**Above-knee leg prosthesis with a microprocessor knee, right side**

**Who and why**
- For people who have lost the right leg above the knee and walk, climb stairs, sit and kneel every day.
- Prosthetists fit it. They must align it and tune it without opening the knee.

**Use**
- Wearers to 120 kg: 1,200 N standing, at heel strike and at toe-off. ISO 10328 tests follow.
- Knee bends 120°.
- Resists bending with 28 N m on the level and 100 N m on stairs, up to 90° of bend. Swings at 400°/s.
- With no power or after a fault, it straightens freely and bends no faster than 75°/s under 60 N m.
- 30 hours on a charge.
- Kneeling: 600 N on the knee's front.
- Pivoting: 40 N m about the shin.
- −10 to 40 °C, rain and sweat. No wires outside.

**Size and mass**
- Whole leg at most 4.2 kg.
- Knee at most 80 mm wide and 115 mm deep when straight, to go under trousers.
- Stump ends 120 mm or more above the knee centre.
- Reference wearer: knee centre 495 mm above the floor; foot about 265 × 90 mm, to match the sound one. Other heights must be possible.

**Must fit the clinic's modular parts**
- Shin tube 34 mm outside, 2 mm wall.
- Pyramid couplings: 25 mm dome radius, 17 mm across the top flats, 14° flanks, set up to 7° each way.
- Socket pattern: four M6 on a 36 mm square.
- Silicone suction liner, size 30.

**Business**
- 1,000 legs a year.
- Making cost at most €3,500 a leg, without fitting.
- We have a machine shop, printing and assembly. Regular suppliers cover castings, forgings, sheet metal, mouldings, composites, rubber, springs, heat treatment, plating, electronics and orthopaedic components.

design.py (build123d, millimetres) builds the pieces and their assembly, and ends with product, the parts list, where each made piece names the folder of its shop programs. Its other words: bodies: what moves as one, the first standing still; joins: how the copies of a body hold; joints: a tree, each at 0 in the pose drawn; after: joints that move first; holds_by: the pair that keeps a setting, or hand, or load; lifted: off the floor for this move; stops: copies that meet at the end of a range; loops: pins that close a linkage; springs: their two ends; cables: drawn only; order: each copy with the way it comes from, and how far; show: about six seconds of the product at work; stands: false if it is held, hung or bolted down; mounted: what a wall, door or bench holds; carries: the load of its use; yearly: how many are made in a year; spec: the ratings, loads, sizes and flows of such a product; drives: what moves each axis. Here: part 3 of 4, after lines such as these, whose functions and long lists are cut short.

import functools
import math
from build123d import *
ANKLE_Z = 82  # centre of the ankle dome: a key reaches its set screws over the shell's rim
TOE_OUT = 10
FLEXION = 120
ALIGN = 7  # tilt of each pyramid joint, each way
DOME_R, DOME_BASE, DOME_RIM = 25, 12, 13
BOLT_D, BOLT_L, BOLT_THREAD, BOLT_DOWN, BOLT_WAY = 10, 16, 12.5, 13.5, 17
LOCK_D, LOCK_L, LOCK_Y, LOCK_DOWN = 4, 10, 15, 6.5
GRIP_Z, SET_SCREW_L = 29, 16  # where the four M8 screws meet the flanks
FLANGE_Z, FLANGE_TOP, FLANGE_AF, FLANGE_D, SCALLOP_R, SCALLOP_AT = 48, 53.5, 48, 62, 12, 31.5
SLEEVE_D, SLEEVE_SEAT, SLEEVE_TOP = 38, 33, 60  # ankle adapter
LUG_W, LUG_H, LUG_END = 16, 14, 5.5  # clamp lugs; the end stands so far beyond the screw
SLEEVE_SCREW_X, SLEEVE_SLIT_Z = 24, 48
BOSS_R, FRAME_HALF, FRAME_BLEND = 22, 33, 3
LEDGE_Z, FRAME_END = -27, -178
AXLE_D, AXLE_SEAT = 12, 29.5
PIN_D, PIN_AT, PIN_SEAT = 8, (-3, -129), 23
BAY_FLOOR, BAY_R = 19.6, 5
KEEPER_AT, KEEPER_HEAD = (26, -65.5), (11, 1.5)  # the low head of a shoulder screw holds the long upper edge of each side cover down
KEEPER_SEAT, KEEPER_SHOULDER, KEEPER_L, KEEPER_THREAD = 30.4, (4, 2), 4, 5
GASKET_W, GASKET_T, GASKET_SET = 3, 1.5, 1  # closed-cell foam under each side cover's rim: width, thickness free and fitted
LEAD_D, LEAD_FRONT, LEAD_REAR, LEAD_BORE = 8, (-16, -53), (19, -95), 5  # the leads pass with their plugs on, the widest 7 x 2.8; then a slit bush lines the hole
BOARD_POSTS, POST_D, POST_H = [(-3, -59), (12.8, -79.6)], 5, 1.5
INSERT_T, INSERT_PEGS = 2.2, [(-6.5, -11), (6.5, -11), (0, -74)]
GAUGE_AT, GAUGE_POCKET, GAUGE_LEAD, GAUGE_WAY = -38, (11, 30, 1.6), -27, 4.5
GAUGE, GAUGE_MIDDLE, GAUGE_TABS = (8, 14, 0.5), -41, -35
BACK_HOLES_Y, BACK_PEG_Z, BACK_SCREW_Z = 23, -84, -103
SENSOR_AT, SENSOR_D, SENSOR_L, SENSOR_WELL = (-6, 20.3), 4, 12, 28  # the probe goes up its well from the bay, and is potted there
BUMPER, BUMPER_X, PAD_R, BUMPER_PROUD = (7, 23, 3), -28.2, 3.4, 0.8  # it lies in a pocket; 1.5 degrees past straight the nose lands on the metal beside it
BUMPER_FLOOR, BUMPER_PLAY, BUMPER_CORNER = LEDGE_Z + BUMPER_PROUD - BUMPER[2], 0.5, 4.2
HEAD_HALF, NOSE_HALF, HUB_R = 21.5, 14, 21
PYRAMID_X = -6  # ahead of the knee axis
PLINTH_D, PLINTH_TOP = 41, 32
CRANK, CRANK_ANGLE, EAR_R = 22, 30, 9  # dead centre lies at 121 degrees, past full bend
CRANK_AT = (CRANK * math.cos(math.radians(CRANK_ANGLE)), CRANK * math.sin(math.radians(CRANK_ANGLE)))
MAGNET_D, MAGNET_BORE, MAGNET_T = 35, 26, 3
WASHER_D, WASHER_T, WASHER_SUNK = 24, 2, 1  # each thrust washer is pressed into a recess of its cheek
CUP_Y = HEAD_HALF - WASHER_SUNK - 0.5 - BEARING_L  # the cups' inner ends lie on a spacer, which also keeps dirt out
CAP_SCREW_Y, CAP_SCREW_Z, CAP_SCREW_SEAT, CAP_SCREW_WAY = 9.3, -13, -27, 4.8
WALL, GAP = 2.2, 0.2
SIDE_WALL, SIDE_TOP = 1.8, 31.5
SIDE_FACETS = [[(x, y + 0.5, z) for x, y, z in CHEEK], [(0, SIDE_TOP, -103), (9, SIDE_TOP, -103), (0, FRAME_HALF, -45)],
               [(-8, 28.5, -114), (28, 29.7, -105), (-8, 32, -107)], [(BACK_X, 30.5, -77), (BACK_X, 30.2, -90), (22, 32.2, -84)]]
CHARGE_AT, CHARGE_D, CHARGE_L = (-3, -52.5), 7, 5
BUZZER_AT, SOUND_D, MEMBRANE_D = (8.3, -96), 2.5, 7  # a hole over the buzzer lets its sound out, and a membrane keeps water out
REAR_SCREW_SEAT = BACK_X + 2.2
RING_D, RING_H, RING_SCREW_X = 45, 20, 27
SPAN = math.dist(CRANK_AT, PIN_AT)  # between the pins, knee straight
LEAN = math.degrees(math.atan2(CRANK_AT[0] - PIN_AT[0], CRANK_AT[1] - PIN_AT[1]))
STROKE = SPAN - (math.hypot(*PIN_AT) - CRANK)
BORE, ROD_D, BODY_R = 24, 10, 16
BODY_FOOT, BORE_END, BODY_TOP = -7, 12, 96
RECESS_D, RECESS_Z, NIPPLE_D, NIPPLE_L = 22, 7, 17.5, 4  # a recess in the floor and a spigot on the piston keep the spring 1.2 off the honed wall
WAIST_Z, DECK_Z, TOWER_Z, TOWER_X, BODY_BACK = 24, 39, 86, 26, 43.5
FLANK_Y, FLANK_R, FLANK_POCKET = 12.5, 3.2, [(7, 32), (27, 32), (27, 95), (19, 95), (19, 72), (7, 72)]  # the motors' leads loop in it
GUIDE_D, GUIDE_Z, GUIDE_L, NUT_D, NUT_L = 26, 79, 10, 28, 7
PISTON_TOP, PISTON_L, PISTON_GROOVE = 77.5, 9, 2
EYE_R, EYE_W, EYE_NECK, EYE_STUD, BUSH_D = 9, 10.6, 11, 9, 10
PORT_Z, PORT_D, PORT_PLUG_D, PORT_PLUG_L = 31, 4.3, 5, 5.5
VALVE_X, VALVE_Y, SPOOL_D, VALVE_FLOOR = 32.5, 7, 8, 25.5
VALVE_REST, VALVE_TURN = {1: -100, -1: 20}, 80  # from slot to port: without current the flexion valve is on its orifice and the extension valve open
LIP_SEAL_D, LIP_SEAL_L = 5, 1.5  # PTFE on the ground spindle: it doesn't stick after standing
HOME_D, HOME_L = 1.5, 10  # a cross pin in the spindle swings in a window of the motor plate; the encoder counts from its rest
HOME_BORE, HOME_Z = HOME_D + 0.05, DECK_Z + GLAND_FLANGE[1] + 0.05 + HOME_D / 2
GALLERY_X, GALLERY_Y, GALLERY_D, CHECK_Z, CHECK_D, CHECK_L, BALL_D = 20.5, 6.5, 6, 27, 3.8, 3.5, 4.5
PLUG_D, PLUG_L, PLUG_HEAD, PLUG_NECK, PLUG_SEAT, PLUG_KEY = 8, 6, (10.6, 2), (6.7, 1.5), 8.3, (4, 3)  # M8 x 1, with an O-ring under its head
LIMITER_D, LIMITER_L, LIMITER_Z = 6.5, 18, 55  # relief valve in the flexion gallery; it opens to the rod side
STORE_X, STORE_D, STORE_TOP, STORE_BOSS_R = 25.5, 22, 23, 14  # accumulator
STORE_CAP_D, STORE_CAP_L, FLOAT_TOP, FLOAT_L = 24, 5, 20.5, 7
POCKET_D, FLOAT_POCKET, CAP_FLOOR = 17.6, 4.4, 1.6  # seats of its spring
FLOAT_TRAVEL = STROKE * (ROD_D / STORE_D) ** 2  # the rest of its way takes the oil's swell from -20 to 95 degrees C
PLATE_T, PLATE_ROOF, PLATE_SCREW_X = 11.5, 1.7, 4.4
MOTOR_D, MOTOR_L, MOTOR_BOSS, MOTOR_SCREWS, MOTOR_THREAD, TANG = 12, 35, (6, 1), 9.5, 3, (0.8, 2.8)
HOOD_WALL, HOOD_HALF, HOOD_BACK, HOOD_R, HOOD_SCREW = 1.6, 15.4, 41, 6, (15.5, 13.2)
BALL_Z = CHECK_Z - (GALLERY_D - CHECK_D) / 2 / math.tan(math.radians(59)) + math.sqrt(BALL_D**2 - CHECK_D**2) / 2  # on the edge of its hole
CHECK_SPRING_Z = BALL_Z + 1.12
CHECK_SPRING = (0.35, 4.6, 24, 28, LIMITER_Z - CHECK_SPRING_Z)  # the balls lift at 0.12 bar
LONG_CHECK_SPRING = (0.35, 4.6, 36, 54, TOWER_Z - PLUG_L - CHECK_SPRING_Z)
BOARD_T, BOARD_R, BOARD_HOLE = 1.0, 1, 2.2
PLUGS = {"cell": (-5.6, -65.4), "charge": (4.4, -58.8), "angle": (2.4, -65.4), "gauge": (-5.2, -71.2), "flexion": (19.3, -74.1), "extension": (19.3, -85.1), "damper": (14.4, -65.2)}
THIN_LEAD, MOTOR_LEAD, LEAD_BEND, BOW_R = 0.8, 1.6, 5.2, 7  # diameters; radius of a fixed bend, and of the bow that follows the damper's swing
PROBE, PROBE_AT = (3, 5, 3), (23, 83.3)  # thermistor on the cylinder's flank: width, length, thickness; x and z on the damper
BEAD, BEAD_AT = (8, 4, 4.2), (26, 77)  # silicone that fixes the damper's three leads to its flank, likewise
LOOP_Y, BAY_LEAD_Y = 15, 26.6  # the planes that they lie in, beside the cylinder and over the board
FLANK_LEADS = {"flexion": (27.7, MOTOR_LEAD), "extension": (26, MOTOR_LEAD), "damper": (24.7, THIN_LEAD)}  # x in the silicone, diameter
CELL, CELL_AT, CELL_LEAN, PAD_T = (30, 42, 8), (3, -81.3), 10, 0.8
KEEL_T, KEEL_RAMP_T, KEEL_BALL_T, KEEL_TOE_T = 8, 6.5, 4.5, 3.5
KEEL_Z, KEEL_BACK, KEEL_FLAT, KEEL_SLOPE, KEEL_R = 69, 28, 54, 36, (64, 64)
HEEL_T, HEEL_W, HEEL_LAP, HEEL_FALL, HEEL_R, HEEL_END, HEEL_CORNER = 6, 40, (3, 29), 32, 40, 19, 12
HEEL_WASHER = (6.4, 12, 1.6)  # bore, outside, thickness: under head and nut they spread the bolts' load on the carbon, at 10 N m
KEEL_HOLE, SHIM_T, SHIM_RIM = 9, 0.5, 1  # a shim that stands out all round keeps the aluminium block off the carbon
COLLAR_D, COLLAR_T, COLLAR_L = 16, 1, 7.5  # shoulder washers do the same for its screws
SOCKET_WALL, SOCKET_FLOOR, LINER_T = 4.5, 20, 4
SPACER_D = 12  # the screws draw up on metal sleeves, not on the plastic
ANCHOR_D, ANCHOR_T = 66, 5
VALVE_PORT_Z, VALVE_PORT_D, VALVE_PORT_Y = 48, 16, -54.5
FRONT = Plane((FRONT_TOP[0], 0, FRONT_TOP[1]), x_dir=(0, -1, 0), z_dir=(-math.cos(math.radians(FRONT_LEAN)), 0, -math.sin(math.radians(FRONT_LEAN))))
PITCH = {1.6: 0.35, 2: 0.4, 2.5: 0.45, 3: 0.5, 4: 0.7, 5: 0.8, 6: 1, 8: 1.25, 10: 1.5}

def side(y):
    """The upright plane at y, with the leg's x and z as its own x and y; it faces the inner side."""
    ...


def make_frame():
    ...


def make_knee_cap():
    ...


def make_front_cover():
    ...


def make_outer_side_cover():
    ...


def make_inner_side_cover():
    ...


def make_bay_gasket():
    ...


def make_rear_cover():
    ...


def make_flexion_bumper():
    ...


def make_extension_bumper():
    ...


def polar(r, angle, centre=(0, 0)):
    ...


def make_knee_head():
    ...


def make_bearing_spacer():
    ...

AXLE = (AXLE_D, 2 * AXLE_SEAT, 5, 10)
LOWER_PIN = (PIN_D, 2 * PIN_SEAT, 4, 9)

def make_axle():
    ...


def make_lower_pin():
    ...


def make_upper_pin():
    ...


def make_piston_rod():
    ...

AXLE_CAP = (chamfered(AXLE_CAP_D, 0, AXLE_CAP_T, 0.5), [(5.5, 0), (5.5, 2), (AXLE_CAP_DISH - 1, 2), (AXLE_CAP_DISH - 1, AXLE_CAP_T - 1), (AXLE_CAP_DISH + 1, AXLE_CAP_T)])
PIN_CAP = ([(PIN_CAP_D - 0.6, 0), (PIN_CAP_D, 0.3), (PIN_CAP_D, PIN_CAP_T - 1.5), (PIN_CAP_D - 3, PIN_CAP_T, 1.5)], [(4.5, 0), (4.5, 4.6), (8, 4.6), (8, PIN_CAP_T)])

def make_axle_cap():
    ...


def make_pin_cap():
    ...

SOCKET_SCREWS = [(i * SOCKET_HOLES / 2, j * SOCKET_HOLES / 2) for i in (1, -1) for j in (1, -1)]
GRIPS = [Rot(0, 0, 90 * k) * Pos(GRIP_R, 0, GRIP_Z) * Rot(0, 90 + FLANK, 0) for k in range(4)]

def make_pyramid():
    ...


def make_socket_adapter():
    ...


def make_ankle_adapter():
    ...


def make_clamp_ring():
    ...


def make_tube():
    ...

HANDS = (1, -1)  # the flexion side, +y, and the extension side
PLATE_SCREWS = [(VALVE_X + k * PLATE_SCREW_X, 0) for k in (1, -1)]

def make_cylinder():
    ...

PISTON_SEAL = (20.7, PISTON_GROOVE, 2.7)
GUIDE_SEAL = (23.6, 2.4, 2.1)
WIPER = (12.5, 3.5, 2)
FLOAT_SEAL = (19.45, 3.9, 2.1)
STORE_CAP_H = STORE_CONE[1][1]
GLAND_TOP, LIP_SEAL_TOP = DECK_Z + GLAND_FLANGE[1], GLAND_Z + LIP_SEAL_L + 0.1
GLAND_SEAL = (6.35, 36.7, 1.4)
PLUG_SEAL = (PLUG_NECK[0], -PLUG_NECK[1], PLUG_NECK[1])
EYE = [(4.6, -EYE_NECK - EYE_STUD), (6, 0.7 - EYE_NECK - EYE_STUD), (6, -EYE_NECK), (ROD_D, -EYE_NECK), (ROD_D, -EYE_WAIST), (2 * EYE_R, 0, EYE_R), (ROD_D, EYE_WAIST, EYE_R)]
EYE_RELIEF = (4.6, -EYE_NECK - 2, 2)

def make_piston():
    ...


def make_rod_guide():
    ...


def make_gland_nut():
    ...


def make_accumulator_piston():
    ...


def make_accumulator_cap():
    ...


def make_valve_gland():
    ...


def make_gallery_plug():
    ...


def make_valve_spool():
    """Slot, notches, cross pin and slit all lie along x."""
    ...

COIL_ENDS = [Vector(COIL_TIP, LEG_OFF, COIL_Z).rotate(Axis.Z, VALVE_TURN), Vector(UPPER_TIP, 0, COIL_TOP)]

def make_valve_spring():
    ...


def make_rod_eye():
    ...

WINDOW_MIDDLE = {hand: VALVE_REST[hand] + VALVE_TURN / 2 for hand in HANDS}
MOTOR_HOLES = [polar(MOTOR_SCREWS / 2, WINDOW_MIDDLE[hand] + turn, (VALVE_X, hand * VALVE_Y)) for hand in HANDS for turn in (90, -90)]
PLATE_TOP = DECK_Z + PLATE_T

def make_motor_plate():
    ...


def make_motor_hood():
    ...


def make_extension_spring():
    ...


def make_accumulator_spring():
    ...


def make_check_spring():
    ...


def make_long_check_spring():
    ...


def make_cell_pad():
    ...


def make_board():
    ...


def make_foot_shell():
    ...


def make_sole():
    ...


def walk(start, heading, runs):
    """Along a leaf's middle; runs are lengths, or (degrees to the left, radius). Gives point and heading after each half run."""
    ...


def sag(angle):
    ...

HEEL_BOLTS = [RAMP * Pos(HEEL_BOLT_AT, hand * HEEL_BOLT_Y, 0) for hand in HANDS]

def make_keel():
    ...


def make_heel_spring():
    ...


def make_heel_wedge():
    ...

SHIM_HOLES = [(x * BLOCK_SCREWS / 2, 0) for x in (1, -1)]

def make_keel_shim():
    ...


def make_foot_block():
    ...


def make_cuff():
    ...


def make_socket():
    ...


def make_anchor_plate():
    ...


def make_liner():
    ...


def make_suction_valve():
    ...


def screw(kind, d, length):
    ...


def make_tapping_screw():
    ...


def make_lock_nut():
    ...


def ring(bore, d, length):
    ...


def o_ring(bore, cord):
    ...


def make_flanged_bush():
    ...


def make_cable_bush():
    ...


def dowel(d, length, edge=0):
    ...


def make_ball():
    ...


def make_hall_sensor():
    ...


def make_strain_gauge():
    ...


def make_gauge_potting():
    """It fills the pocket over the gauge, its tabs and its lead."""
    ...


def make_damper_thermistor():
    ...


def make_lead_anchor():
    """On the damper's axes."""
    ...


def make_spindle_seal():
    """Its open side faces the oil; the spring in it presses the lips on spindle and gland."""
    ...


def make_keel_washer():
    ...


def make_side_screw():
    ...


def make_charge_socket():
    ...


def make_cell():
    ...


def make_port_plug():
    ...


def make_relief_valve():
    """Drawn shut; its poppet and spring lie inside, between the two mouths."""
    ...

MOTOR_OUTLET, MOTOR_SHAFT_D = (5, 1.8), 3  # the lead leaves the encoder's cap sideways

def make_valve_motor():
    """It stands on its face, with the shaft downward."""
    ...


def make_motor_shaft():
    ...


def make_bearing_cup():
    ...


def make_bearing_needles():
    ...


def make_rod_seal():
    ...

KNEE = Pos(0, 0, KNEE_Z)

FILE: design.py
TOP = KNEE * Pos(PYRAMID_X, 0, PLINTH_TOP - DOME_BASE)
SOCKET = TOP * Pos(0, 0, FLANGE_TOP)
PIN = KNEE * Pos(PIN_AT[0], 0, PIN_AT[1])
CRANK_PIN = KNEE * Pos(CRANK_AT[0], 0, CRANK_AT[1])
DAMPER = PIN * Rot(0, LEAN, 0)
FOOT = Rot(0, 0, -TOE_OUT)
ANKLE = FOOT * Pos(0, 0, ANKLE_Z)
OUT = {1: Rot(-90, 0, 0), -1: Rot(90, 0, 0)}  # z points out of the outer or the inner side
FLIP = Rot(180, 0, 0)
PISTON_Z = PISTON_TOP - PISTON_L
FLOAT_Z = FLOAT_TOP - FLOAT_L
STORE_SPRING_Z = BODY_FOOT + CAP_FLOOR
VALVE = {hand: DAMPER * Pos(VALVE_X, hand * VALVE_Y, 0) for hand in HANDS}
RESTING = {hand: VALVE[hand] * Rot(0, 0, VALVE_REST[hand]) for hand in HANDS}
GALLERY = {hand: DAMPER * Pos(GALLERY_X, hand * GALLERY_Y, 0) for hand in HANDS}
STORE = DAMPER * Pos(STORE_X, 0, 0)
CELL_PLACE = KNEE * Pos(CELL_AT[0], -BAY_FLOOR, CELL_AT[1]) * Rot(0, -CELL_LEAN, 0) * OUT[-1]
CABLE_BUSHES = [KNEE * Pos(x, h * BAY_FLOOR, z) * OUT[h] for (x, z), h in ((LEAD_FRONT, 1), (LEAD_REAR, 1), (LEAD_FRONT, -1))]
GAUGE_FLOOR = KNEE * FRONT.location * Pos(0, 0, -INSERT_T - GAUGE_POCKET[2])
GAUGE_SLEEVE, GAUGE_SLEEVE_L = GAUGE_FLOOR * Pos(0, GAUGE_LEAD, 0) * FLIP, 7
CHARGE_Y = FRAME_HALF - 0.05
SIDE_LEAN = math.degrees(math.atan2(SIDE_FACETS[1][2][1] - SIDE_TOP, SIDE_FACETS[1][2][2] - SIDE_FACETS[1][0][2]))

MEMBRANE = KNEE * Pos(BUZZER_AT[0], SIDE_TOP, SIDE_FACETS[1][0][2]) * Rot(-SIDE_LEAN, 0, 0) * Pos(0, -SIDE_WALL, BUZZER_AT[1] - SIDE_FACETS[1][0][2]) * OUT[-1]
SENSOR_Z = LEDGE_Z + 4 - SENSOR_L


def seal_at(seal, z=0):
    return Pos(0, 0, z + seal[1] + seal[2] / 2)


if __name__ == "__main__":
    pyramid, axle_cap, pin_cap, spool, gasket = make_pyramid(), make_axle_cap(), make_pin_cap(), make_valve_spool(), make_bay_gasket()
    gland, valve_spring, gallery_plug, port_plug = make_valve_gland(), make_valve_spring(), make_gallery_plug(), make_port_plug()
    cup, needles, bush, motor, motor_shaft = make_bearing_cup(), make_bearing_needles(), make_flanged_bush(), make_valve_motor(), make_motor_shaft()
    ball, tapping_screw, lock_nut, cable_bush = make_ball(), make_tapping_screw(), make_lock_nut(), make_cable_bush()
    spindle_seal, keel_washer, side_screw = make_spindle_seal(), make_keel_washer(), make_side_screw()
    assembly = Compound(children=[
        SOCKET * make_socket(),  # Socket-1
        SOCKET * make_liner(),  # Liner-1
        SOCKET * Pos(0, VALVE_PORT_Y, VALVE_PORT_Z) * OUT[-1] * make_suction_valve(),  # Suction valve-1
        SOCKET * Pos(0, 0, SOCKET_FLOOR) * make_anchor_plate(),  # Anchor plate-1
        *[SOCKET * Pos(x, y, SOCKET_FLOOR + ANCHOR_T) * screw("sunk", 6, 30) for x, y in SOCKET_SCREWS],  # Socket screw
        *[SOCKET * Pos(x, y, 0) * ring(6.4, SPACER_D, SOCKET_FLOOR) for x, y in SOCKET_SCREWS],  # Socket sleeve
        TOP * make_socket_adapter(),  # Socket adapter-1
        *[joint * grip * Pos(0, 0, SET_SCREW_L) * screw("set", 8, SET_SCREW_L) for joint in (TOP, ANKLE) for grip in GRIPS],  # Set screw
        *[joint * pyramid for joint in (TOP, ANKLE)],  # Pyramid
        *[joint * Pos(0, LOCK_Y, DOME_BASE - LOCK_DOWN) * dowel(LOCK_D, LOCK_L) for joint in (TOP, ANKLE)],  # Lock pin
        *[joint * Pos(0, 0, DOME_BASE - BOLT_DOWN) * FLIP * screw("cap", BOLT_D, BOLT_L) for joint in (TOP, ANKLE)],  # Pyramid screw
        KNEE * make_knee_head(),  # Knee head-1
        KNEE * make_knee_cap(),  # Knee cap-1
        *[KNEE * Pos(CAP_SCREW_SEAT, h * CAP_SCREW_Y, CAP_SCREW_Z) * Rot(0, 90, 0) * tapping_screw for h in HANDS],  # Cap screw
        *[KNEE * OUT[h] * Pos(0, 0, CUP_Y) * cup for h in HANDS],  # Bearing cup
        *[KNEE * OUT[h] * Pos(0, 0, CUP_Y) * needles for h in HANDS],  # Bearing needles
        KNEE * OUT[1] * Pos(0, 0, -CUP_Y) * make_bearing_spacer(),  # Bearing spacer-1
        *[KNEE * OUT[h] * Pos(0, 0, HEAD_HALF - WASHER_SUNK) * ring(AXLE_D + GAP, WASHER_D, WASHER_T) for h in HANDS],  # Thrust washer
        KNEE * OUT[1] * Pos(0, 0, HEAD_HALF - 0.1 - MAGNET_T) * ring(MAGNET_BORE, MAGNET_D, MAGNET_T),  # Ring magnet-1
        CRANK_PIN * OUT[1] * Pos(0, 0, -NOSE_HALF) * make_upper_pin(),  # Upper pin-1
        KNEE * make_frame(),  # Frame-1
        KNEE * OUT[1] * Pos(0, 0, -AXLE[1] / 2) * make_axle(),  # Axle-1
        *[KNEE * OUT[h] * Pos(0, 0, AXLE_SEAT) * axle_cap for h in HANDS],  # Axle cap
        *[KNEE * OUT[h] * Pos(0, 0, AXLE_SEAT + AXLE_CAP[1][1][1]) * screw("button", 5, 10) for h in HANDS],  # Axle screw
        PIN * OUT[1] * Pos(0, 0, -LOWER_PIN[1] / 2) * make_lower_pin(),  # Lower pin-1
        *[PIN * OUT[h] * Pos(0, 0, PIN_SEAT) * pin_cap for h in HANDS],  # Pin cap
        *[PIN * OUT[h] * Pos(0, 0, PIN_SEAT + PIN_CAP[1][1][1]) * screw("cap", 4, 12) for h in HANDS],  # Pin screw
        KNEE * Pos(BUMPER_X, 0, BUMPER_FLOOR) * make_extension_bumper(),  # Extension bumper-1
        KNEE * make_flexion_bumper(),  # Flexion bumper-1
        KNEE * FRONT.location * make_front_cover(),  # Front cover-1
        KNEE * make_outer_side_cover(),  # Outer side cover-1
        KNEE * make_inner_side_cover(),  # Inner side cover-1
        *[KNEE * side(y).location * gasket for y in (BAY_FLOOR + GASKET_T, -BAY_FLOOR)],  # Bay gasket
        *[KNEE * Pos(KEEPER_AT[0], h * KEEPER_SEAT, KEEPER_AT[1]) * OUT[h] * side_screw for h in HANDS],  # Side screw
        MEMBRANE * dowel(MEMBRANE_D, 0.3, 0.05),  # Sound membrane-1
        KNEE * make_rear_cover(),  # Rear cover-1
        *[KNEE * Pos(REAR_SCREW_SEAT, h * BACK_HOLES_Y, BACK_SCREW_Z) * Rot(0, 90, 0) * screw("cap", 3, 8) for h in HANDS],  # Cover screw
        KNEE * OUT[1] * Pos(0, 0, BAY_FLOOR + POST_H) * make_board(),  # Board-1
        *[KNEE * Pos(x, BAY_FLOOR + POST_H + BOARD_T, z) * OUT[1] * screw("cap", 2, 5) for x, z in BOARD_POSTS],  # Board screw
        CELL_PLACE * make_cell_pad(),  # Cell pad-1
        CELL_PLACE * Pos(0, 0, PAD_T) * make_cell(),  # Cell-1
        *[place * cable_bush for place in CABLE_BUSHES],  # Cable bush
        GAUGE_SLEEVE * ring(GAUGE_WAY - 1, GAUGE_WAY, GAUGE_SLEEVE_L),  # Cable sleeve-1
        KNEE * Pos(*SENSOR_AT, SENSOR_Z) * make_hall_sensor(),  # Angle sensor-1
        GAUGE_FLOOR * Pos(0, GAUGE_MIDDLE, 0) * make_strain_gauge(),  # Strain gauge-1
        GAUGE_FLOOR * make_gauge_potting(),  # Gauge potting-1
        KNEE * Pos(CHARGE_AT[0], CHARGE_Y, CHARGE_AT[1]) * OUT[1] * make_charge_socket(),  # Charging socket-1
        DAMPER * make_cylinder(),  # Cylinder-1
        *[DAMPER * OUT[h] * Pos(0, 0, BODY_R) * bush for h in HANDS],  # Flanged bush
        DAMPER * Pos(0, 0, GUIDE_Z) * make_rod_guide(),  # Rod guide-1
        DAMPER * seal_at(GUIDE_SEAL, GUIDE_Z) * o_ring(23, 1.5),  # Guide O-ring-1
        DAMPER * Pos(0, 0, GUIDE_Z + GUIDE_L) * FLIP * make_rod_seal(),  # Rod seal-1
        DAMPER * Pos(0, 0, GUIDE_Z + GUIDE_L) * make_gland_nut(),  # Gland nut-1
        DAMPER * seal_at(WIPER, GUIDE_Z + GUIDE_L) * o_ring(10, 1.5),  # Wiper O-ring-1
        DAMPER * Pos(0, 0, PISTON_TOP - 2) * make_piston_rod(),  # Piston rod-1
        DAMPER * Pos(0, 0, SPAN) * make_rod_eye(),  # Rod eye-1
        CRANK_PIN * OUT[1] * Pos(0, 0, -5) * ring(PIN_D + 0.04, BUSH_D, 10),  # Eye bush-1
        DAMPER * Pos(0, 0, PISTON_Z) * make_piston(),  # Piston-1
        DAMPER * seal_at(PISTON_SEAL, PISTON_Z) * o_ring(20, 2),  # Piston O-ring-1
        DAMPER * Pos(0, 0, PISTON_Z - NIPPLE_L) * FLIP * screw("cap", 6, 20),  # Piston screw-1
        DAMPER * Pos(0, 0, RECESS_Z) * make_extension_spring(),  # Extension spring-1
        STORE * Pos(0, 0, FLOAT_Z) * make_accumulator_piston(),  # Accumulator piston-1
        STORE * seal_at(FLOAT_SEAL, FLOAT_Z) * o_ring(19, 1.5),  # Accumulator O-ring-1
        STORE * Pos(0, 0, STORE_SPRING_Z) * make_accumulator_spring(),  # Accumulator spring-1
        STORE * Pos(0, 0, BODY_FOOT) * make_accumulator_cap(),  # Accumulator cap-1
        *[GALLERY[h] * Pos(0, 0, BALL_Z) * ball for h in HANDS],  # Check ball
        GALLERY[1] * Pos(0, 0, CHECK_SPRING_Z) * make_check_spring(),  # Check spring-1
        GALLERY[-1] * Pos(0, 0, CHECK_SPRING_Z) * make_long_check_spring(),  # Long check spring-1
        GALLERY[1] * Pos(0, 0, LIMITER_Z) * make_relief_valve(),  # Relief valve-1
        *[GALLERY[h] * Pos(0, 0, TOWER_Z) * gallery_plug for h in HANDS],  # Gallery plug
        *[GALLERY[h] * seal_at(PLUG_SEAL, TOWER_Z) * o_ring(6.5, 1) for h in HANDS],  # Plug O-ring
        *[DAMPER * Pos(BODY_BACK - PORT_PLUG_L, h * VALVE_Y, PORT_Z) * Rot(0, 90, 0) * port_plug for h in HANDS],  # Port plug
        *[RESTING[h] * spool for h in HANDS],  # Valve spool
        *[VALVE[h] * Pos(0, 0, LIP_SEAL_TOP - LIP_SEAL_L) * spindle_seal for h in HANDS],  # Spindle seal
        *[VALVE[h] * gland for h in HANDS],  # Valve gland
        *[VALVE[h] * seal_at(GLAND_SEAL) * o_ring(6, 1) for h in HANDS],  # Gland O-ring
        *[RESTING[h] * Pos(-HOME_L / 2, 0, HOME_Z) * Rot(0, 90, 0) * dowel(HOME_D, HOME_L) for h in HANDS],  # Stop pin
        *[RESTING[h] * valve_spring for h in HANDS],  # Valve spring
        DAMPER * Pos(0, 0, DECK_Z) * make_motor_plate(),  # Motor plate-1
        *[DAMPER * Pos(x, y, PLATE_TOP) * screw("cap", 2, 16) for x, y in PLATE_SCREWS],  # Plate screw
        *[VALVE[h] * Pos(0, 0, PLATE_TOP) * Rot(0, 0, WINDOW_MIDDLE[h]) * motor for h in HANDS],  # Valve motor
        *[RESTING[h] * Pos(0, 0, PLATE_TOP) * motor_shaft for h in HANDS],  # Motor shaft
        *[DAMPER * Pos(x, y, PLATE_TOP - PLATE_ROOF) * FLIP * screw("cap", 1.6, 4) for x, y in MOTOR_HOLES],  # Motor screw
        DAMPER * make_motor_hood(),  # Motor hood-1
        *[DAMPER * Pos(HOOD_SCREW[0], h * HOOD_SCREW[1], TOWER_Z + HOOD_WALL) * screw("button", 2.5, 6) for h in HANDS],  # Hood screw
        DAMPER * Pos(PROBE_AT[0], FLANK_Y, PROBE_AT[1]) * OUT[1] * make_damper_thermistor(),  # Damper thermistor-1
        DAMPER * make_lead_anchor(),  # Lead anchor-1
        KNEE * Pos(0, 0, FRAME_END) * make_clamp_ring(),  # Clamp ring-1
        KNEE * Pos(RING_SCREW_X, LUG_W / 2, FRAME_END + RING_H / 2) * OUT[1] * screw("cap", 5, 16),  # Clamp screw-1
        ANKLE * Pos(0, 0, SLEEVE_SEAT) * make_tube(),  # Tube-1
        ANKLE * make_ankle_adapter(),  # Ankle adapter-1
        ANKLE * Pos(SLEEVE_SCREW_X, LUG_W / 2, SLEEVE_TOP - LUG_H / 2) * OUT[1] * screw("cap", 5, 16),  # Clamp screw-2
        FOOT * Pos(0, 0, KEEL_Z + SHIM_T) * make_foot_block(),  # Foot block-1
        FOOT * Pos(0, 0, KEEL_Z) * make_keel_shim(),  # Keel shim-1
        FOOT * make_keel(),  # Keel-1
        *[FOOT * Pos(x, y, KEEL_Z - KEEL_T) * FLIP * keel_washer for x, y in SHIM_HOLES],  # Keel washer
        *[FOOT * Pos(x, y, KEEL_Z - KEEL_T - COLLAR_T) * FLIP * screw("button", 8, 25) for x, y in SHIM_HOLES],  # Keel screw
        FOOT * make_heel_spring(),  # Heel spring-1
        *[FOOT * at * Pos(0, 0, z) * ring(*HEEL_WASHER) for z in (-HEEL_T - HEEL_WASHER[2], KEEL_RAMP_T) for at in HEEL_BOLTS],  # Heel washer
        *[FOOT * at * Pos(0, 0, -HEEL_T - HEEL_WASHER[2]) * FLIP * screw("button", 6, 25) for at in HEEL_BOLTS],  # Heel bolt
        *[FOOT * at * Pos(0, 0, KEEL_RAMP_T + HEEL_WASHER[2]) * lock_nut for at in HEEL_BOLTS],  # Heel nut
        FOOT * make_heel_wedge(),  # Heel wedge-1
        FOOT * make_foot_shell(),  # Foot shell-1
        FOOT * make_sole(),  # Sole-1
        FOOT * make_cuff(),  # Cuff-1
    ])


# ---------------------------------------------------------------- the product
def at(place, *point):
    return [round(v, 3) for v in (place * Pos(*point or (0, 0, 0))).position]


def way(place, *direction):
    return [round(v, 5) for v in (place * Pos(*direction)).position - place.position]


def copies(*names):
    """Copy names: "Pin" is Pin-1, "Pin*2" is Pin-1 and Pin-2."""
    return [n if n[-1].isdigit() and "*" not in n else f"{n.partition('*')[0]}-{k + 1}" for n in names for k in range(int(n.partition("*")[2] or 1))]


def put(names, origin=None, travel=30):
    return {"put": names if isinstance(names, list) else [names] if names[0] == "@" else copies(names), **({"from": list(origin), "travel": travel} if origin else {})}


def poured(name):
    return {"put": copies(name), "in_place": "poured"}


def both_sides(name, travel=30):
    return [put(f"{name}-{k + 1}", (0, h, 0), travel) for k, h in enumerate(HANDS)]


def made(name, material, finish, **more):
    return {name: {"folder": name.lower().replace(" ", "_"), "material": material, "finish": finish, **more}}


def bought(name, what, finish=None, material=None, grams=None, **more):
    return {name: {"bought": what, **{k: v for k, v in (("finish", finish), ("material", material), ("grams", grams)) if v}, **more}}


def thread(male, d, pitch, z0, z1, y=0):
    return {"male": male, "d": d, "pitch": pitch, "from": [0, y, z0], "to": [0, y, z1]}


def lead(d, finish, *stations):
    """A cable through (body, point) stations; at each it follows the arc through its neighbours."""
    points = [Vector(p) for _, p in stations]
    pulls = [Vector(), *((b - a) / (b - a).length ** 2 for a, b in zip(points, points[1:])), Vector()]
    ways = [(a + b).normalized() for a, b in zip(pulls, pulls[1:])]
    return {"d": d, "finish": finish, "through": [[body, list(p), [round(v, 3) for v in w]] for (body, p), w in zip(stations, ways)]}


def shin(*points):
    return [("shin", at(KNEE, *p)) for p in points]


def plug(name, height=4.3):
    return PLUGS[name][0], BAY_FLOOR + POST_H + BOARD_T + height, PLUGS[name][1]


def cell_lead(finish, k):
    """Plus, thermistor and minus run side by side from the cell to the board, stuck to the channel's floor in front of the damper."""
    half = [(-15.6, 20.5, -53.5), (-15.6, 17, -53.5), (-19.4, 13.4, -54.5), (-22.3, 8, -56)]
    across = [*((x, -y, z) for x, y, z in half), (-22.9, 0, -56.5), *reversed(half)]
    return lead(0.7, finish, *shin((-4 + 3 * k, -24.4, -61.2 + 0.5 * k), (-6.5 + 1.5 * k, -24.4, -56 + 0.8 * k), (-12, -23.8, -53.8 + 0.8 * k), *((x, y, z + 0.8 * k) for x, y, z in across),
                                   *((x + 0.8 * k, y, z + 0.4 * k) for x, y, z in ((-13.2, 24.5, -56), (-9.5, 26.5, -60))), *((x + 1.2 * k, y, z) for x, y, z in (plug("cell", 3.2), plug("cell", 1.5)))))


def damper_lead(name, finish, start, end):
    """From its start through the silicone, in a free bow down the cylinder's flank, and round through the rear bush to its end in the bay.
    Its free length is 45; as the damper swings, silicone and bush lie 38 to 40 apart."""
    (x, d), r = FLANK_LEADS[name], (BAY_LEAD_Y - LOOP_Y) / 2
    off = x - BEAD_AT[0]
    bow = [(p.X, LOOP_Y, p.Y) for p, _ in walk((x, BEAD_AT[1] + BEAD[1] / 2), -90, [BEAD[1], (-65, BOW_R + off), 7, (83, BOW_R - off)])]
    hairpin = [(LEAD_REAR[0] - 0.5 + off, *polar(r, angle, (LOOP_Y + r, LEAD_REAR[1] - 0.6 + r))) for angle in range(180, 361, 30)]
    return lead(d, finish, *(("cylinder", at(DAMPER, *p)) for p in (*start, *bow[:3])), *(("shin", at(DAMPER, *p)) for p in bow[5:]),
                *shin((hairpin[0][0] - 0.2, LOOP_Y, hairpin[0][2] + 3), *hairpin, *end))


def over_motor(name, heading):
    """A motor's lead bends down from the motors' tops to the silicone."""
    return [(*polar(out - LEAD_BEND, heading, (FLANK_LEADS[name][0], LOOP_Y)), z) for out, z in (polar(LEAD_BEND, angle, (0, LEAD_Z - LEAD_BEND)) for angle in (90, 60, 30))]


def into_plug(name):
    """A motor's lead makes three quarters of a turn over the board, and sinks into its side-entry plug."""
    (x, y, z), middle = plug(name, 1.8), LEAD_REAR[0] - 1.2 + FLANK_LEADS[name][0] - BEAD_AT[0] - LEAD_BEND
    turn = [polar(LEAD_BEND, angle, (middle, z + LEAD_BEND)) for angle in range(0, 271, 30)]
    heights = [BAY_LEAD_Y] * 3 + [y + (BAY_LEAD_Y - y) * sag(angle) / 2 for angle in range(180, -1, -30)]
    return [(turn[0][0], BAY_LEAD_Y, turn[0][1] - 3), *((u, height, v) for (u, v), height in zip(turn, heights)), (x - 2.6, y, z)]


AL, STEEL = "aluminium 7075-T6", "hardened shaft steel"
TOUGH = "stainless steel 420"  # hardened and tempered to 33 HRC, where it yields at 800 MPa; a pyramid's neck bears 150 at toe-off
HARD = "stainless steel 420"  # hardened to 52 HRC and ground
CARBON = "carbon fibre and epoxy laminate"
BLACK, SKIN = "#1d1d1f plastic", "#f3e4dd plastic"
MOTOR = "coreless planetary gear motor 12 x 35, 3 V, 1 A at stall, 25:1, 365 rpm, encoder"
HK = "drawn cup needle bearing HK1210, 12 x 16 x 10"
UP, DOWN, BACK, OUTER = (0, 0, 1), (0, 0, -1), (1, 0, 0), (0, 1, 0)
ROD_UP, ROD_DOWN, ROD_BACK, FORE = way(DAMPER, *UP), way(DAMPER, *DOWN), way(DAMPER, *BACK), list(FRONT.z_dir)
BACKED_OUT = 1170  # three turns and a quarter free a set screw for the whole tilt
SET_SCREWS = [(f"{name} screw {k + 1}", f"Set screw-{4 * j + k + 1}", on, joint * grip)
              for j, (name, on, joint) in enumerate((("socket", "thigh", TOP), ("ankle", "ankle", ANKLE))) for k, grip in enumerate(GRIPS)]
PYRAMID_RANGE = {"tilt": [-ALIGN, ALIGN], "lean": [-ALIGN, ALIGN], "turn": [0, 0]}  # the four flats leave no turn about the limb
SIDES = {1: "flexion", -1: "extension"}
LEAD_Z = PLATE_TOP + MOTOR_L - MOTOR_OUTLET[1] / 2


def bend(angle, seconds, **more):
    """A move of the knee; the accumulator takes the oil that the rod displaces."""
    a = math.radians(CRANK_ANGLE - angle)
    stroke = SPAN - math.dist((CRANK * math.cos(a), CRANK * math.sin(a)), PIN_AT)
    return {"move": {"knee": angle, "socket alignment.tilt": 0, "accumulator": round(stroke / STROKE * FLOAT_TRAVEL, 2), **{f"{k} valve": v for k, v in more.items()}}, "seconds": seconds}


product = {
    "name": "Above-knee prosthesis with microprocessor knee",
    "yearly": 1000,
    "pieces": {
        **made("Socket", "PA12", BLACK),  # printed to each wearer's limb
        **made("Anchor plate", "aluminium 6061-T6", "aluminium"),
        **made("Socket adapter", TOUGH, "stainless steel"),
        **made("Pyramid", TOUGH, "stainless steel"),
        **made("Knee head", AL, "black anodised aluminium"),
        **made("Bearing spacer", "acetal (POM)", "white plastic"),
        **made("Knee cap", "ASA", "#cfcbc8 plastic"),
        **made("Frame", AL, "anodised aluminium"),
        **made("Axle", STEEL, "steel"),
        **made("Axle cap", "aluminium 6061-T6", "anodised aluminium"),
        **made("Lower pin", STEEL, "steel"),
        **made("Upper pin", HARD, "stainless steel"),
        **made("Pin cap", "aluminium 6061-T6", "anodised aluminium"),
        **made("Extension bumper", "TPU", "black rubber"),  # 95 Shore A
        **made("Flexion bumper", "rubber NBR", "black rubber"),
        **made("Front cover", "TPU", "#35363a plastic"),  # 64 Shore D, like the side covers
        **made("Outer side cover", "TPU", BLACK),
        **made("Inner side cover", "TPU", BLACK),
        **made("Rear cover", "ASA", BLACK),
        **made("Board", "FR4", "green"),
        **made("Cell pad", "foam", "black foam"),
        **made("Bay gasket", "foam", "black foam"),
        **made("Cylinder", AL, "black anodised aluminium"),
        **made("Rod guide", "phosphor bronze", "bronze"),
        **made("Gland nut", AL, "aluminium", threads=[thread(True, NUT_D, 1, 0, NUT_L)]),
        **made("Piston rod", STEEL, "chrome"),
        **made("Rod eye", "stainless steel 303", "stainless steel", threads=[thread(True, 6, 1, EYE[0][1], EYE_RELIEF[1])]),
        **made("Piston", "phosphor bronze", "bronze"),
        **made("Extension spring", "spring steel", "steel"),
        **made("Accumulator piston", "acetal (POM)", "white plastic"),
        **made("Accumulator spring", "stainless spring steel 301", "stainless steel"),
        **made("Accumulator cap", AL, "aluminium", threads=[thread(True, STORE_CAP_D, 1, 0, STORE_CAP_L)]),
        **made("Check spring", "spring steel", "steel"),
        **made("Long check spring", "spring steel", "steel"),
        **made("Gallery plug", "stainless steel 303", "stainless steel", threads=[thread(True, PLUG_D, 1, -PLUG_L, PLUG_SEAL[1])]),
        **made("Valve spool", HARD, "stainless steel"),
        **made("Valve gland", "phosphor bronze", "bronze"),
        **made("Valve spring", "spring steel", "steel"),
        **made("Motor plate", "aluminium 6061-T6", "aluminium"),
        **made("Motor hood", "ASA", BLACK),
        **made("Clamp ring", AL, "#e9b510 anodised aluminium"),
        **made("Tube", AL, "anodised aluminium"),
        **made("Ankle adapter", TOUGH, "#b9b3ae stainless steel"),
        **made("Foot block", AL, "black anodised aluminium"),
        **made("Keel shim", "phenolic laminate", "brown plastic"),  # at toe-off the block's front edge presses it with about 70 MPa; lying flat it bears 250
        **made("Heel wedge", "foam", "black foam"),  # microcellular polyurethane with a modulus of 4 MPa
        **made("Foot shell", "TPU", SKIN),
        **made("Sole", "TPU", SKIN),
        **made("Cuff", "TPU", SKIN),
        **bought("Keel", "carbon forefoot leaf for prosthetic feet, size 26, split toe, for wearers to 125 kg", "black carbon", CARBON, 107),
        **bought("Heel spring", "carbon heel leaf for prosthetic feet, size 26, for wearers to 125 kg", "black carbon", CARBON, 58),
        **bought("Socket sleeve", "plain aluminium spacer for M6, 12 x 20", "aluminium", "aluminium", 4.4),
        **bought("Liner", "transfemoral silicone liner with a sealing ring, size 30", "grey silicone", "silicone", 460),
        **bought("Suction valve", "one-way expulsion valve for prosthetic sockets, 16 mm", "grey plastic", "ABS", 5),
        **bought("Bearing cup", HK, "bright steel", "case-hardened sheet steel", 2.53),
        **bought("Bearing needles", HK, "bright steel", "bearing steel 100Cr6", 2.07),
        **bought("Thrust washer", "ptfe thrust washer 12.2 x 24 x 2", "white plastic", "PTFE", 1.4),
        **bought("Flanged bush", "flanged composite bush 8 x 10 x 5.5, flange 13", "bronze", "steel, bronze and PTFE", 1.5),
        **bought("Eye bush", "wrapped composite bush 8 x 10 x 10", "bronze", "steel, bronze and PTFE", 2.1),
        **bought("Cable bush", "slit cable grommet bush for an 8 mm hole, 5 bore", "black rubber", "rubber", 0.12),
        **bought("Cable sleeve", "rubber cable sleeve 3.5 bore x 0.5 wall, cut to 7", "black rubber", "rubber CR", 0.05),
        **bought("Keel washer", "insulating shoulder washer for M8, flange 16 x 1, sleeve 8.9 x 7.5", "#b9c79a plastic", "glass and epoxy laminate", 0.4),
        **bought("Side screw", "low-head shoulder screw M3 x 4, shoulder 4 x 2, head 11", "stainless steel", "stainless steel", 1.5, threads=[thread(True, 3, PITCH[3], -KEEPER_L, 0)]),
        **bought("Lock pin", "hardened dowel pin 4 m6 x 10, steel, ISO 8734", "ground steel", "hardened steel, 60 HRC", 1),
        **bought("Stop pin", "ISO2338 1.5x10"),
        **bought("Port plug", "ball expander sealing plug 5 x 5.5, 350 bar", "steel", "stainless steel", 0.7),
        **bought("Relief valve", "pin-expanded pressure relief insert 6.5 x 18, opens at 150 bar", "steel", "stainless steel", 3),
        **bought("Sound membrane", "self-adhesive acoustic vent of water-repellent mesh, 7 mm", "black plastic", "PET", 0.01),
        **bought("Ring magnet", "ring magnet 35 x 26 x 3, bonded NdFeB, magnetised across", "dark grey", "NdFeB", 7.8),
        **bought("Angle sensor", "Hall angle sensor, potted probe 4 x 12, 3.3 V, sine and cosine", "black plastic", "epoxy", 0.4),
        **bought("Strain gauge", "foil strain gauge, full bridge 1 kohm, 3.3 V, 8 x 14", "orange plastic", "polyimide", 0.1),
        **bought("Gauge potting", "neutral-cure silicone potting compound for strain gauges, poured", "grey silicone", "silicone", 0.5),
        **bought("Damper thermistor", "NTC thermistor 10 kohm, potted surface probe 5 x 3 x 3, to 125 C", "black plastic", "epoxy", 0.1),
        **bought("Lead anchor", "neutral-cure silicone adhesive, a poured bead", "grey silicone", "silicone", 0.1),
        **bought("Charging socket", "magnetic charging socket 7 mm, 2 poles, 5 V 1 A", "nickel", "brass", 1.2),
        **bought("Cell", "rechargeable lithium-ion battery in a sealed hard case 42 x 30 x 8, 3.7 V, 1 Ah, with protection board and thermistor", "grey plastic", "cell in a PC case", 22),
        **bought("Valve motor", MOTOR, "steel", "steel", 19, threads=[thread(False, 1.6, PITCH[1.6], 0, MOTOR_THREAD, y * MOTOR_SCREWS / 2) for y in HANDS]),
        **bought("Motor shaft", MOTOR, "steel", "steel", 0.4),
        **bought("Rod seal", "hydraulic rod seal 10 x 18 x 5, polyurethane u-cup, 400 bar", "blue", "polyurethane 93 shore a", 0.84),
        **bought("Spindle seal", "spring-energised PTFE rotary lip seal 3 x 5 x 1.5, light spring", "white plastic", "PTFE", 0.03, flexible=True),
        **{name: {"bought": f"ORING {size}", "material": "rubber NBR"} for name, size in (
            ("Guide O-ring", "23x1.5"), ("Wiper O-ring", "10x1.5"), ("Piston O-ring", "20x2"), ("Accumulator O-ring", "19x1.5"),
            ("Gland O-ring", "6x1"), ("Plug O-ring", "6.5x1"))},
        **bought("Axle screw", "ISO7380 M5x10", "blackened steel"),
        **bought("Pin screw", "ISO4762 M4x12", "blackened steel"),
        **bought("Cover screw", "ISO4762 M3x8", "blackened steel"),
        **bought("Heel washer", "ISO7089 M6", "stainless steel", "stainless steel"),
        **{name: {"bought": size} for name, size in (
            ("Socket screw", "ISO10642 M6x30"), ("Set screw", "ISO4026 M8x16"), ("Cap screw", "TAPPING 2.2x9.5"), ("Board screw", "ISO4762 M2x5"),
            ("Piston screw", "ISO4762 M6x20"), ("Check ball", "BALL 4.5"), ("Pyramid screw", "ISO4762 M10x16"),
            ("Plate screw", "ISO4762 M2x16"), ("Motor screw", "ISO4762 M1.6x4"), ("Hood screw", "ISO7380 M2.5x6"), ("Clamp screw", "ISO4762 M5x16"),
            ("Keel screw", "ISO7380 M8x25"), ("Heel bolt", "ISO7380 M6x25"), ("Heel nut", "ISO7040 M6"))},
    },

    "bodies": {
        "thigh": copies("Socket", "Liner", "Suction valve", "Anchor plate", "Socket screw*4", "Socket sleeve*4", "Socket adapter"),
        "head": copies("Pyramid-1", "Lock pin-1", "Pyramid screw-1", "Knee head", "Knee cap", "Cap screw*2", "Bearing cup*2", "Bearing spacer", "Thrust washer*2", "Ring magnet", "Upper pin"),
        "shin": copies("Frame", "Axle", "Axle cap*2", "Axle screw*2", "Bearing needles*2", "Lower pin", "Pin cap*2", "Pin screw*2", "Extension bumper", "Flexion bumper",
                       "Front cover", "Outer side cover", "Inner side cover", "Bay gasket*2", "Side screw*2", "Sound membrane", "Rear cover", "Cover screw*2", "Board", "Board screw*2", "Cell", "Cell pad",
                       "Cable bush*3", "Cable sleeve", "Angle sensor", "Strain gauge", "Gauge potting", "Charging socket", "Clamp ring", "Clamp screw-1", "Tube"),
        "cylinder": copies("Cylinder", "Flanged bush*2", "Rod guide", "Guide O-ring", "Rod seal", "Gland nut", "Wiper O-ring", "Extension spring", "Accumulator spring",
                           "Accumulator cap", "Check spring", "Long check spring", "Relief valve", "Gallery plug*2", "Plug O-ring*2", "Port plug*2", "Valve gland*2", "Gland O-ring*2",
                           "Spindle seal*2", "Valve spring*2", "Motor plate", "Plate screw*2", "Valve motor*2", "Motor screw*4", "Motor hood", "Hood screw*2", "Damper thermistor", "Lead anchor"),
        "rod": copies("Piston rod", "Rod eye", "Eye bush", "Piston", "Piston O-ring", "Piston screw"),
        "accumulator piston": copies("Accumulator piston", "Accumulator O-ring"),
        **{f"{SIDES[h]} spool": [f"{name}-{k + 1}" for name in ("Valve spool", "Stop pin", "Motor shaft")] for k, h in enumerate(HANDS)},
        **{f"{SIDES[h]} ball": [f"Check ball-{k + 1}"] for k, h in enumerate(HANDS)},
        "ankle": copies("Ankle adapter", "Clamp screw-2"),
        "foot": copies("Pyramid-2", "Lock pin-2", "Pyramid screw-2", "Foot block", "Keel shim", "Keel", "Keel washer*2", "Keel screw*2", "Heel spring", "Heel wedge", "Heel washer*4", "Heel bolt*2", "Heel nut*2", "Foot shell", "Sole", "Cuff"),
        **{name: [copy] for name, copy, _, _ in SET_SCREWS},
    },
    "joins": [
        ["Liner-1", "Anchor plate-1", "rests"],  # suction under its sealing ring holds it in the socket
        ["Suction valve-1", "Socket-1", "glue"], ["Anchor plate-1", "Socket-1", "glue"],  # plate and screw heads are bedded in sealant, so that no air passes the holes
        *([copy, "Socket-1", "glue"] for copy in copies("Socket sleeve*4")),
        *([copy, "Cylinder-1", "press"] for copy in copies("Port plug*2", "Relief valve")),  # each is spread into its bore by its own ball or pin
        *([copy, "Knee head-1", "press"] for copy in copies("Bearing cup*2", "Thrust washer*2", "Upper pin")), ["Ring magnet-1", "Knee head-1", "glue"],
        *([copy, "Frame-1", "glue"] for copy in copies("Extension bumper", "Cell pad", "Angle sensor", "Strain gauge", "Gauge potting")), ["Cell-1", "Cell pad-1", "glue"],
        *([copy, "Cylinder-1", "glue"] for copy in copies("Damper thermistor", "Lead anchor")), *([f"Spindle seal-{k}", f"Valve gland-{k}", "press"] for k in (1, 2)),
        *([copy, "Frame-1", "press"] for copy in copies("Front cover", "Cable bush*3", "Cable sleeve")),
        *([copy, "Frame-1", "snap"] for copy in copies("Outer side cover", "Inner side cover")),
        ["Lock pin-1", "Knee head-1", "press"], ["Lock pin-2", "Foot block-1", "press"], *([f"Stop pin-{k}", f"Valve spool-{k}", "glue"] for k in (1, 2)),
        ["Flexion bumper-1", "Rear cover-1", "glue"], *([copy, "Outer side cover-1", "glue"] for copy in copies("Charging socket", "Sound membrane")),
        *([f"Flanged bush-{k}", "Cylinder-1", "press"] for k in (1, 2)), ["Eye bush-1", "Rod eye-1", "press"],
        ["Clamp ring-1", "Frame-1", "clamp"], ["Frame-1", "Tube-1", "clamp"],
        ["Heel wedge-1", "Heel spring-1", "glue"], ["Sole-1", "Foot shell-1", "glue"],  # polyurethane cement, as on shoes
        ["Cuff-1", "Foot shell-1", "snap"],
    ],
    "joints": [
        {"name": "socket alignment", "type": "ball", "on": "thigh", "moves": "head", "at": at(TOP), "axis": UP, "range": PYRAMID_RANGE,
         "after": {s[0]: BACKED_OUT for s in SET_SCREWS[:4]}, "holds_by": ["Set screw-1", "Pyramid-1"]},
        {"name": "knee", "type": "hinge", "on": "head", "moves": "shin", "at": at(KNEE), "axis": [0, -1, 0], "range": [0, FLEXION], "holds_by": "load", "lifted": True},
        {"name": "toe-out", "type": "hinge", "on": "shin", "moves": "ankle", "at": at(ANKLE, 0, 0, SLEEVE_SLIT_Z), "axis": UP, "holds_by": ["Ankle adapter-1", "Tube-1"]},
        {"name": "ankle alignment", "type": "ball", "on": "ankle", "moves": "foot", "at": at(ANKLE), "axis": UP, "range": PYRAMID_RANGE,
         "after": {s[0]: BACKED_OUT for s in SET_SCREWS[4:]}, "holds_by": ["Set screw-5", "Pyramid-2"]},
        {"name": "damper swing", "type": "hinge", "on": "shin", "moves": "cylinder", "at": at(PIN), "axis": OUTER},
        {"name": "damper stroke", "type": "slide", "on": "cylinder", "moves": "rod", "at": at(DAMPER, 0, 0, GUIDE_Z), "axis": ROD_DOWN},
        {"name": "accumulator", "type": "slide", "on": "cylinder", "moves": "accumulator piston", "at": at(STORE, 0, 0, FLOAT_Z), "axis": ROD_DOWN,
         "range": [FLOAT_TOP - STORE_TOP, round(FLOAT_Z - BODY_FOOT - STORE_CAP_H, 1)], "holds_by": "load"},
        *({"name": f"{SIDES[h]} valve", "type": "hinge", "on": "cylinder", "moves": f"{SIDES[h]} spool", "at": at(VALVE[h], 0, 0, PORT_Z), "axis": ROD_UP,
           "range": [0, VALVE_TURN]} for h in HANDS),
        *({"name": f"{SIDES[h]} check", "type": "slide", "on": "cylinder", "moves": f"{SIDES[h]} ball", "at": at(GALLERY[h], 0, 0, BALL_Z), "axis": ROD_UP,
           "range": [0, 1.5], "holds_by": "load"} for h in HANDS),  # no stop ends the lift: this is where the spring holds the fastest flow
        *({"name": name, "type": "screw", "on": on, "moves": name, "at": at(place, 0, 0, 10), "axis": way(place, *UP), "pitch": PITCH[8], "range": [0, BACKED_OUT]}
          for name, _, on, place in SET_SCREWS),
    ],
    "loops": [{"between": ["rod", "head"], "at": at(CRANK_PIN), "axis": OUTER}],
    "stops": [{"joint": "knee", "at": 0, "between": ["Knee head-1", "Extension bumper-1"]}, {"joint": "knee", "at": FLEXION, "between": ["Knee head-1", "Frame-1"]},
              *({"joint": f"{SIDES[h]} valve", "at": end, "between": [f"Stop pin-{k + 1}", "Motor plate-1"]} for k, h in enumerate(HANDS) for end in (0, VALVE_TURN))],
    "springs": [
        {"copy": "Extension spring-1", "from": ["cylinder", at(DAMPER, 0, 0, RECESS_Z)], "to": ["rod", at(DAMPER, 0, 0, PISTON_Z)]},
        {"copy": "Accumulator spring-1", "from": ["cylinder", at(STORE, 0, 0, STORE_SPRING_Z)], "to": ["accumulator piston", at(STORE, 0, 0, FLOAT_Z + FLOAT_POCKET)]},
        *({"copy": copy, "from": [f"{SIDES[h]} ball", at(GALLERY[h], 0, 0, CHECK_SPRING_Z)], "to": ["cylinder", at(GALLERY[h], 0, 0, CHECK_SPRING_Z + spring[-1])]}
          for h, copy, spring in zip(HANDS, copies("Check spring", "Long check spring"), (CHECK_SPRING, LONG_CHECK_SPRING))),
        *({"copy": f"Valve spring-{k + 1}", "from": ["cylinder", at(RESTING[h], *COIL_ENDS[0])], "to": [f"{SIDES[h]} spool", at(RESTING[h], *COIL_ENDS[1])]} for k, h in enumerate(HANDS)),
    ],
    # The knee has no motor: the two valves set how hard the damper brakes it. A spool's spring and seal ask 0.018 to 0.03 N m.
    # Under that load a motor turns 1300 of its free 2200 degrees a second, and the whole throw takes 0.06 s.
    "drives": [{"joint": f"{SIDES[h]} valve", "by": [f"Valve motor-{k + 1}", f"Motor shaft-{k + 1}"], "rated": 0.03, "peak": 0.06, "speed": 1300} for k, h in enumerate(HANDS)],
    # Rails: 5 V 0.21 A from the charging socket (J2) to the charger U4; 3.7 V 1.5 A from the cell (J1) through the fuse F1; 3.3 V 0.5 A from the regulator U5.
    # The controller U1 is a Bluetooth module: over it the prosthetist sets resistances and thresholds, zeroes the sensors, and switches the knee off until it is next charged.
    # U1 reads the cell's thermistor and stops the charger when the cell is too hot or cold.
    # By the damper's thermistor (J7) it corrects the valves for the oil's viscosity, warns at 60 degrees C, and from 75 keeps the knee in its safety mode until it has cooled.
    # Flexion and extension motors, 0.45 A each as they turn and 1 A at stall, pulsed down to 3 V: the bridges U2 and U7, by cables from J5 and J6, which also bring their encoders to U1.
    # Angle sensor: J3 to two analogue inputs of U1. Strain gauge: J4 through the amplifier U6. Q1 switches the sensors' supply. Inertial sensor U3 and buzzer BZ1 are on the board.
    # A leg in use has no stop button. On a fault or low charge U1 sounds the buzzer and lets the motors go; then, as with no current at all,
    # the springs turn the flexion valve onto its orifice and open the extension valve.
    # The cables of gauge, angle sensor, charging socket, damper thermistor and motors have 4, 4, 2, 2 and 6 cores; each is drawn as one strand
    # The gauge's lead is soldered to its tabs in place; gauge and joints are varnished and potted. Once the leads are in, the bores of the bushes and the sleeve are filled with silicone.
    "cables": [
        cell_lead("red plastic", -1), cell_lead("yellow plastic", 0), cell_lead("black plastic", 1),
        lead(THIN_LEAD, "white plastic", *(("shin", at(GAUGE_FLOOR, 0, *p)) for p in ((GAUGE_TABS, 0.5), (GAUGE_LEAD - 4, 0.5), (GAUGE_LEAD - 2.4, 0.5), (GAUGE_LEAD - 0.7, -0.2), (GAUGE_LEAD, -1.9), (GAUGE_LEAD, -6.4))),
             *shin((-22.4, 2.2, -51.4), (-22.4, 8, -51.6), (-19.9, 13.6, -52), (-16.8, 17, -52.2), (-16.8, 20.5, -52.2), (-16, 24, -54.5), (-12, 26.5, -65), plug("gauge", 6), plug("gauge"))),
        lead(THIN_LEAD, "grey plastic", *shin((*SENSOR_AT, SENSOR_Z), (SENSOR_AT[0], 19, -40), (SENSOR_AT[0], 19.2, -44), (SENSOR_AT[0], 22, -47.5), (-2.5, 24.5, -54), (1, 28.3, -61), plug("angle", 6), plug("angle"))),
        # a service loop lets the outer cover come 70 mm off with the charging socket plugged in
        lead(THIN_LEAD, "black plastic", *shin((CHARGE_AT[0], CHARGE_Y + 1 - CHARGE_L, CHARGE_AT[1]), (-3.7, 27.2, -52.8), (-5.4, 26.5, -53.6), (-8.5, 27.6, -56.5), (-10.5, 28.5, -62), (-11.5, 28.3, -69),
                                               (-11, 26.5, -78), (-10, 25.6, -86), (-5.5, 25.6, -90), (-1, 25.6, -86), (2.5, 26.5, -77), (6.5, 28.4, -68.5), (6.2, 29, -62.5), plug("charge", 6), plug("charge"))),
        damper_lead("flexion", "orange plastic", [(*polar(MOTOR_OUTLET[0] / 2, 121, (VALVE_X, VALVE_Y)), LEAD_Z), *over_motor("flexion", 121)], into_plug("flexion")),
        damper_lead("extension", "blue plastic", [(*polar(MOTOR_OUTLET[0] / 2, 112, (VALVE_X, -VALVE_Y)), LEAD_Z), (29.4, 1, LEAD_Z), (28.9, 6.5, LEAD_Z), *over_motor("extension", 113)], into_plug("extension")),
        damper_lead("damper", "green plastic", [(PROBE_AT[0] + 1, LOOP_Y, PROBE_AT[1] - PROBE[1] / 2)],
                    [(16.5, 27, -86), (16, 28.1, -80), (15.2, 28, -75), (14.6, 25.3, -71.5), (14.4, 23.3, -69.2), (14.4, 23, -67.4)]),
    ],
    # Screws, gland nut and accumulator cap go into metal with thread locker; the heel bolts have lock nuts.
    # To align the ankle, the cuff is pulled up the tube.
    "order": [
        {"group": "guide", "steps": [put("Rod guide"), put("Guide O-ring", ROD_DOWN, 10), put("Rod seal", ROD_UP, 10)]},
        {"group": "nut", "steps": [put("Gland nut"), put("Wiper O-ring", ROD_UP, 10)]},
        {"group": "piston", "steps": [put("Piston"), put("Piston O-ring", ROD_DOWN, 10)]},
        {"group": "plunger", "steps": [put("Piston rod"), put("Rod eye", ROD_UP, 15), put("Eye bush", OUTER, 15), put("@nut", ROD_DOWN), put("@guide", ROD_DOWN),
                                       put("@piston", ROD_DOWN, 10), put("Piston screw", ROD_DOWN, 20)]},
        {"group": "float", "steps": [put("Accumulator piston"), put("Accumulator O-ring", ROD_UP, 10)]},
        *({"group": f"gland {k}", "steps": [put(f"Valve gland-{k}"), put(f"Gland O-ring-{k}", ROD_DOWN, 10), put(f"Spindle seal-{k}", ROD_DOWN, 10)]} for k in (1, 2)),
        *({"group": f"spool {k + 1}", "steps": [put(f"Valve spool-{k + 1}"), put(f"@gland {k + 1}", ROD_UP, 15),
                                                put(f"Stop pin-{k + 1}", way(RESTING[h], *BACK), 10), put(f"Valve spring-{k + 1}", ROD_UP, 10)]} for k, h in enumerate(HANDS)),
        *({"group": f"plug {k}", "steps": [put(f"Gallery plug-{k}"), put(f"Plug O-ring-{k}", ROD_DOWN, 10)]} for k in (1, 2)),
        # each spool is turned against its spring until the cross pin enters the window
        {"group": "valves", "steps": [put("Motor plate"), *(put([f"Valve motor-{k}", f"Motor shaft-{k}"], ROD_UP, 15) for k in (1, 2)), put("Motor screw*4", ROD_DOWN, 15),
                                      put("@spool 1", ROD_DOWN, 15), put("@spool 2", ROD_DOWN, 15)]},
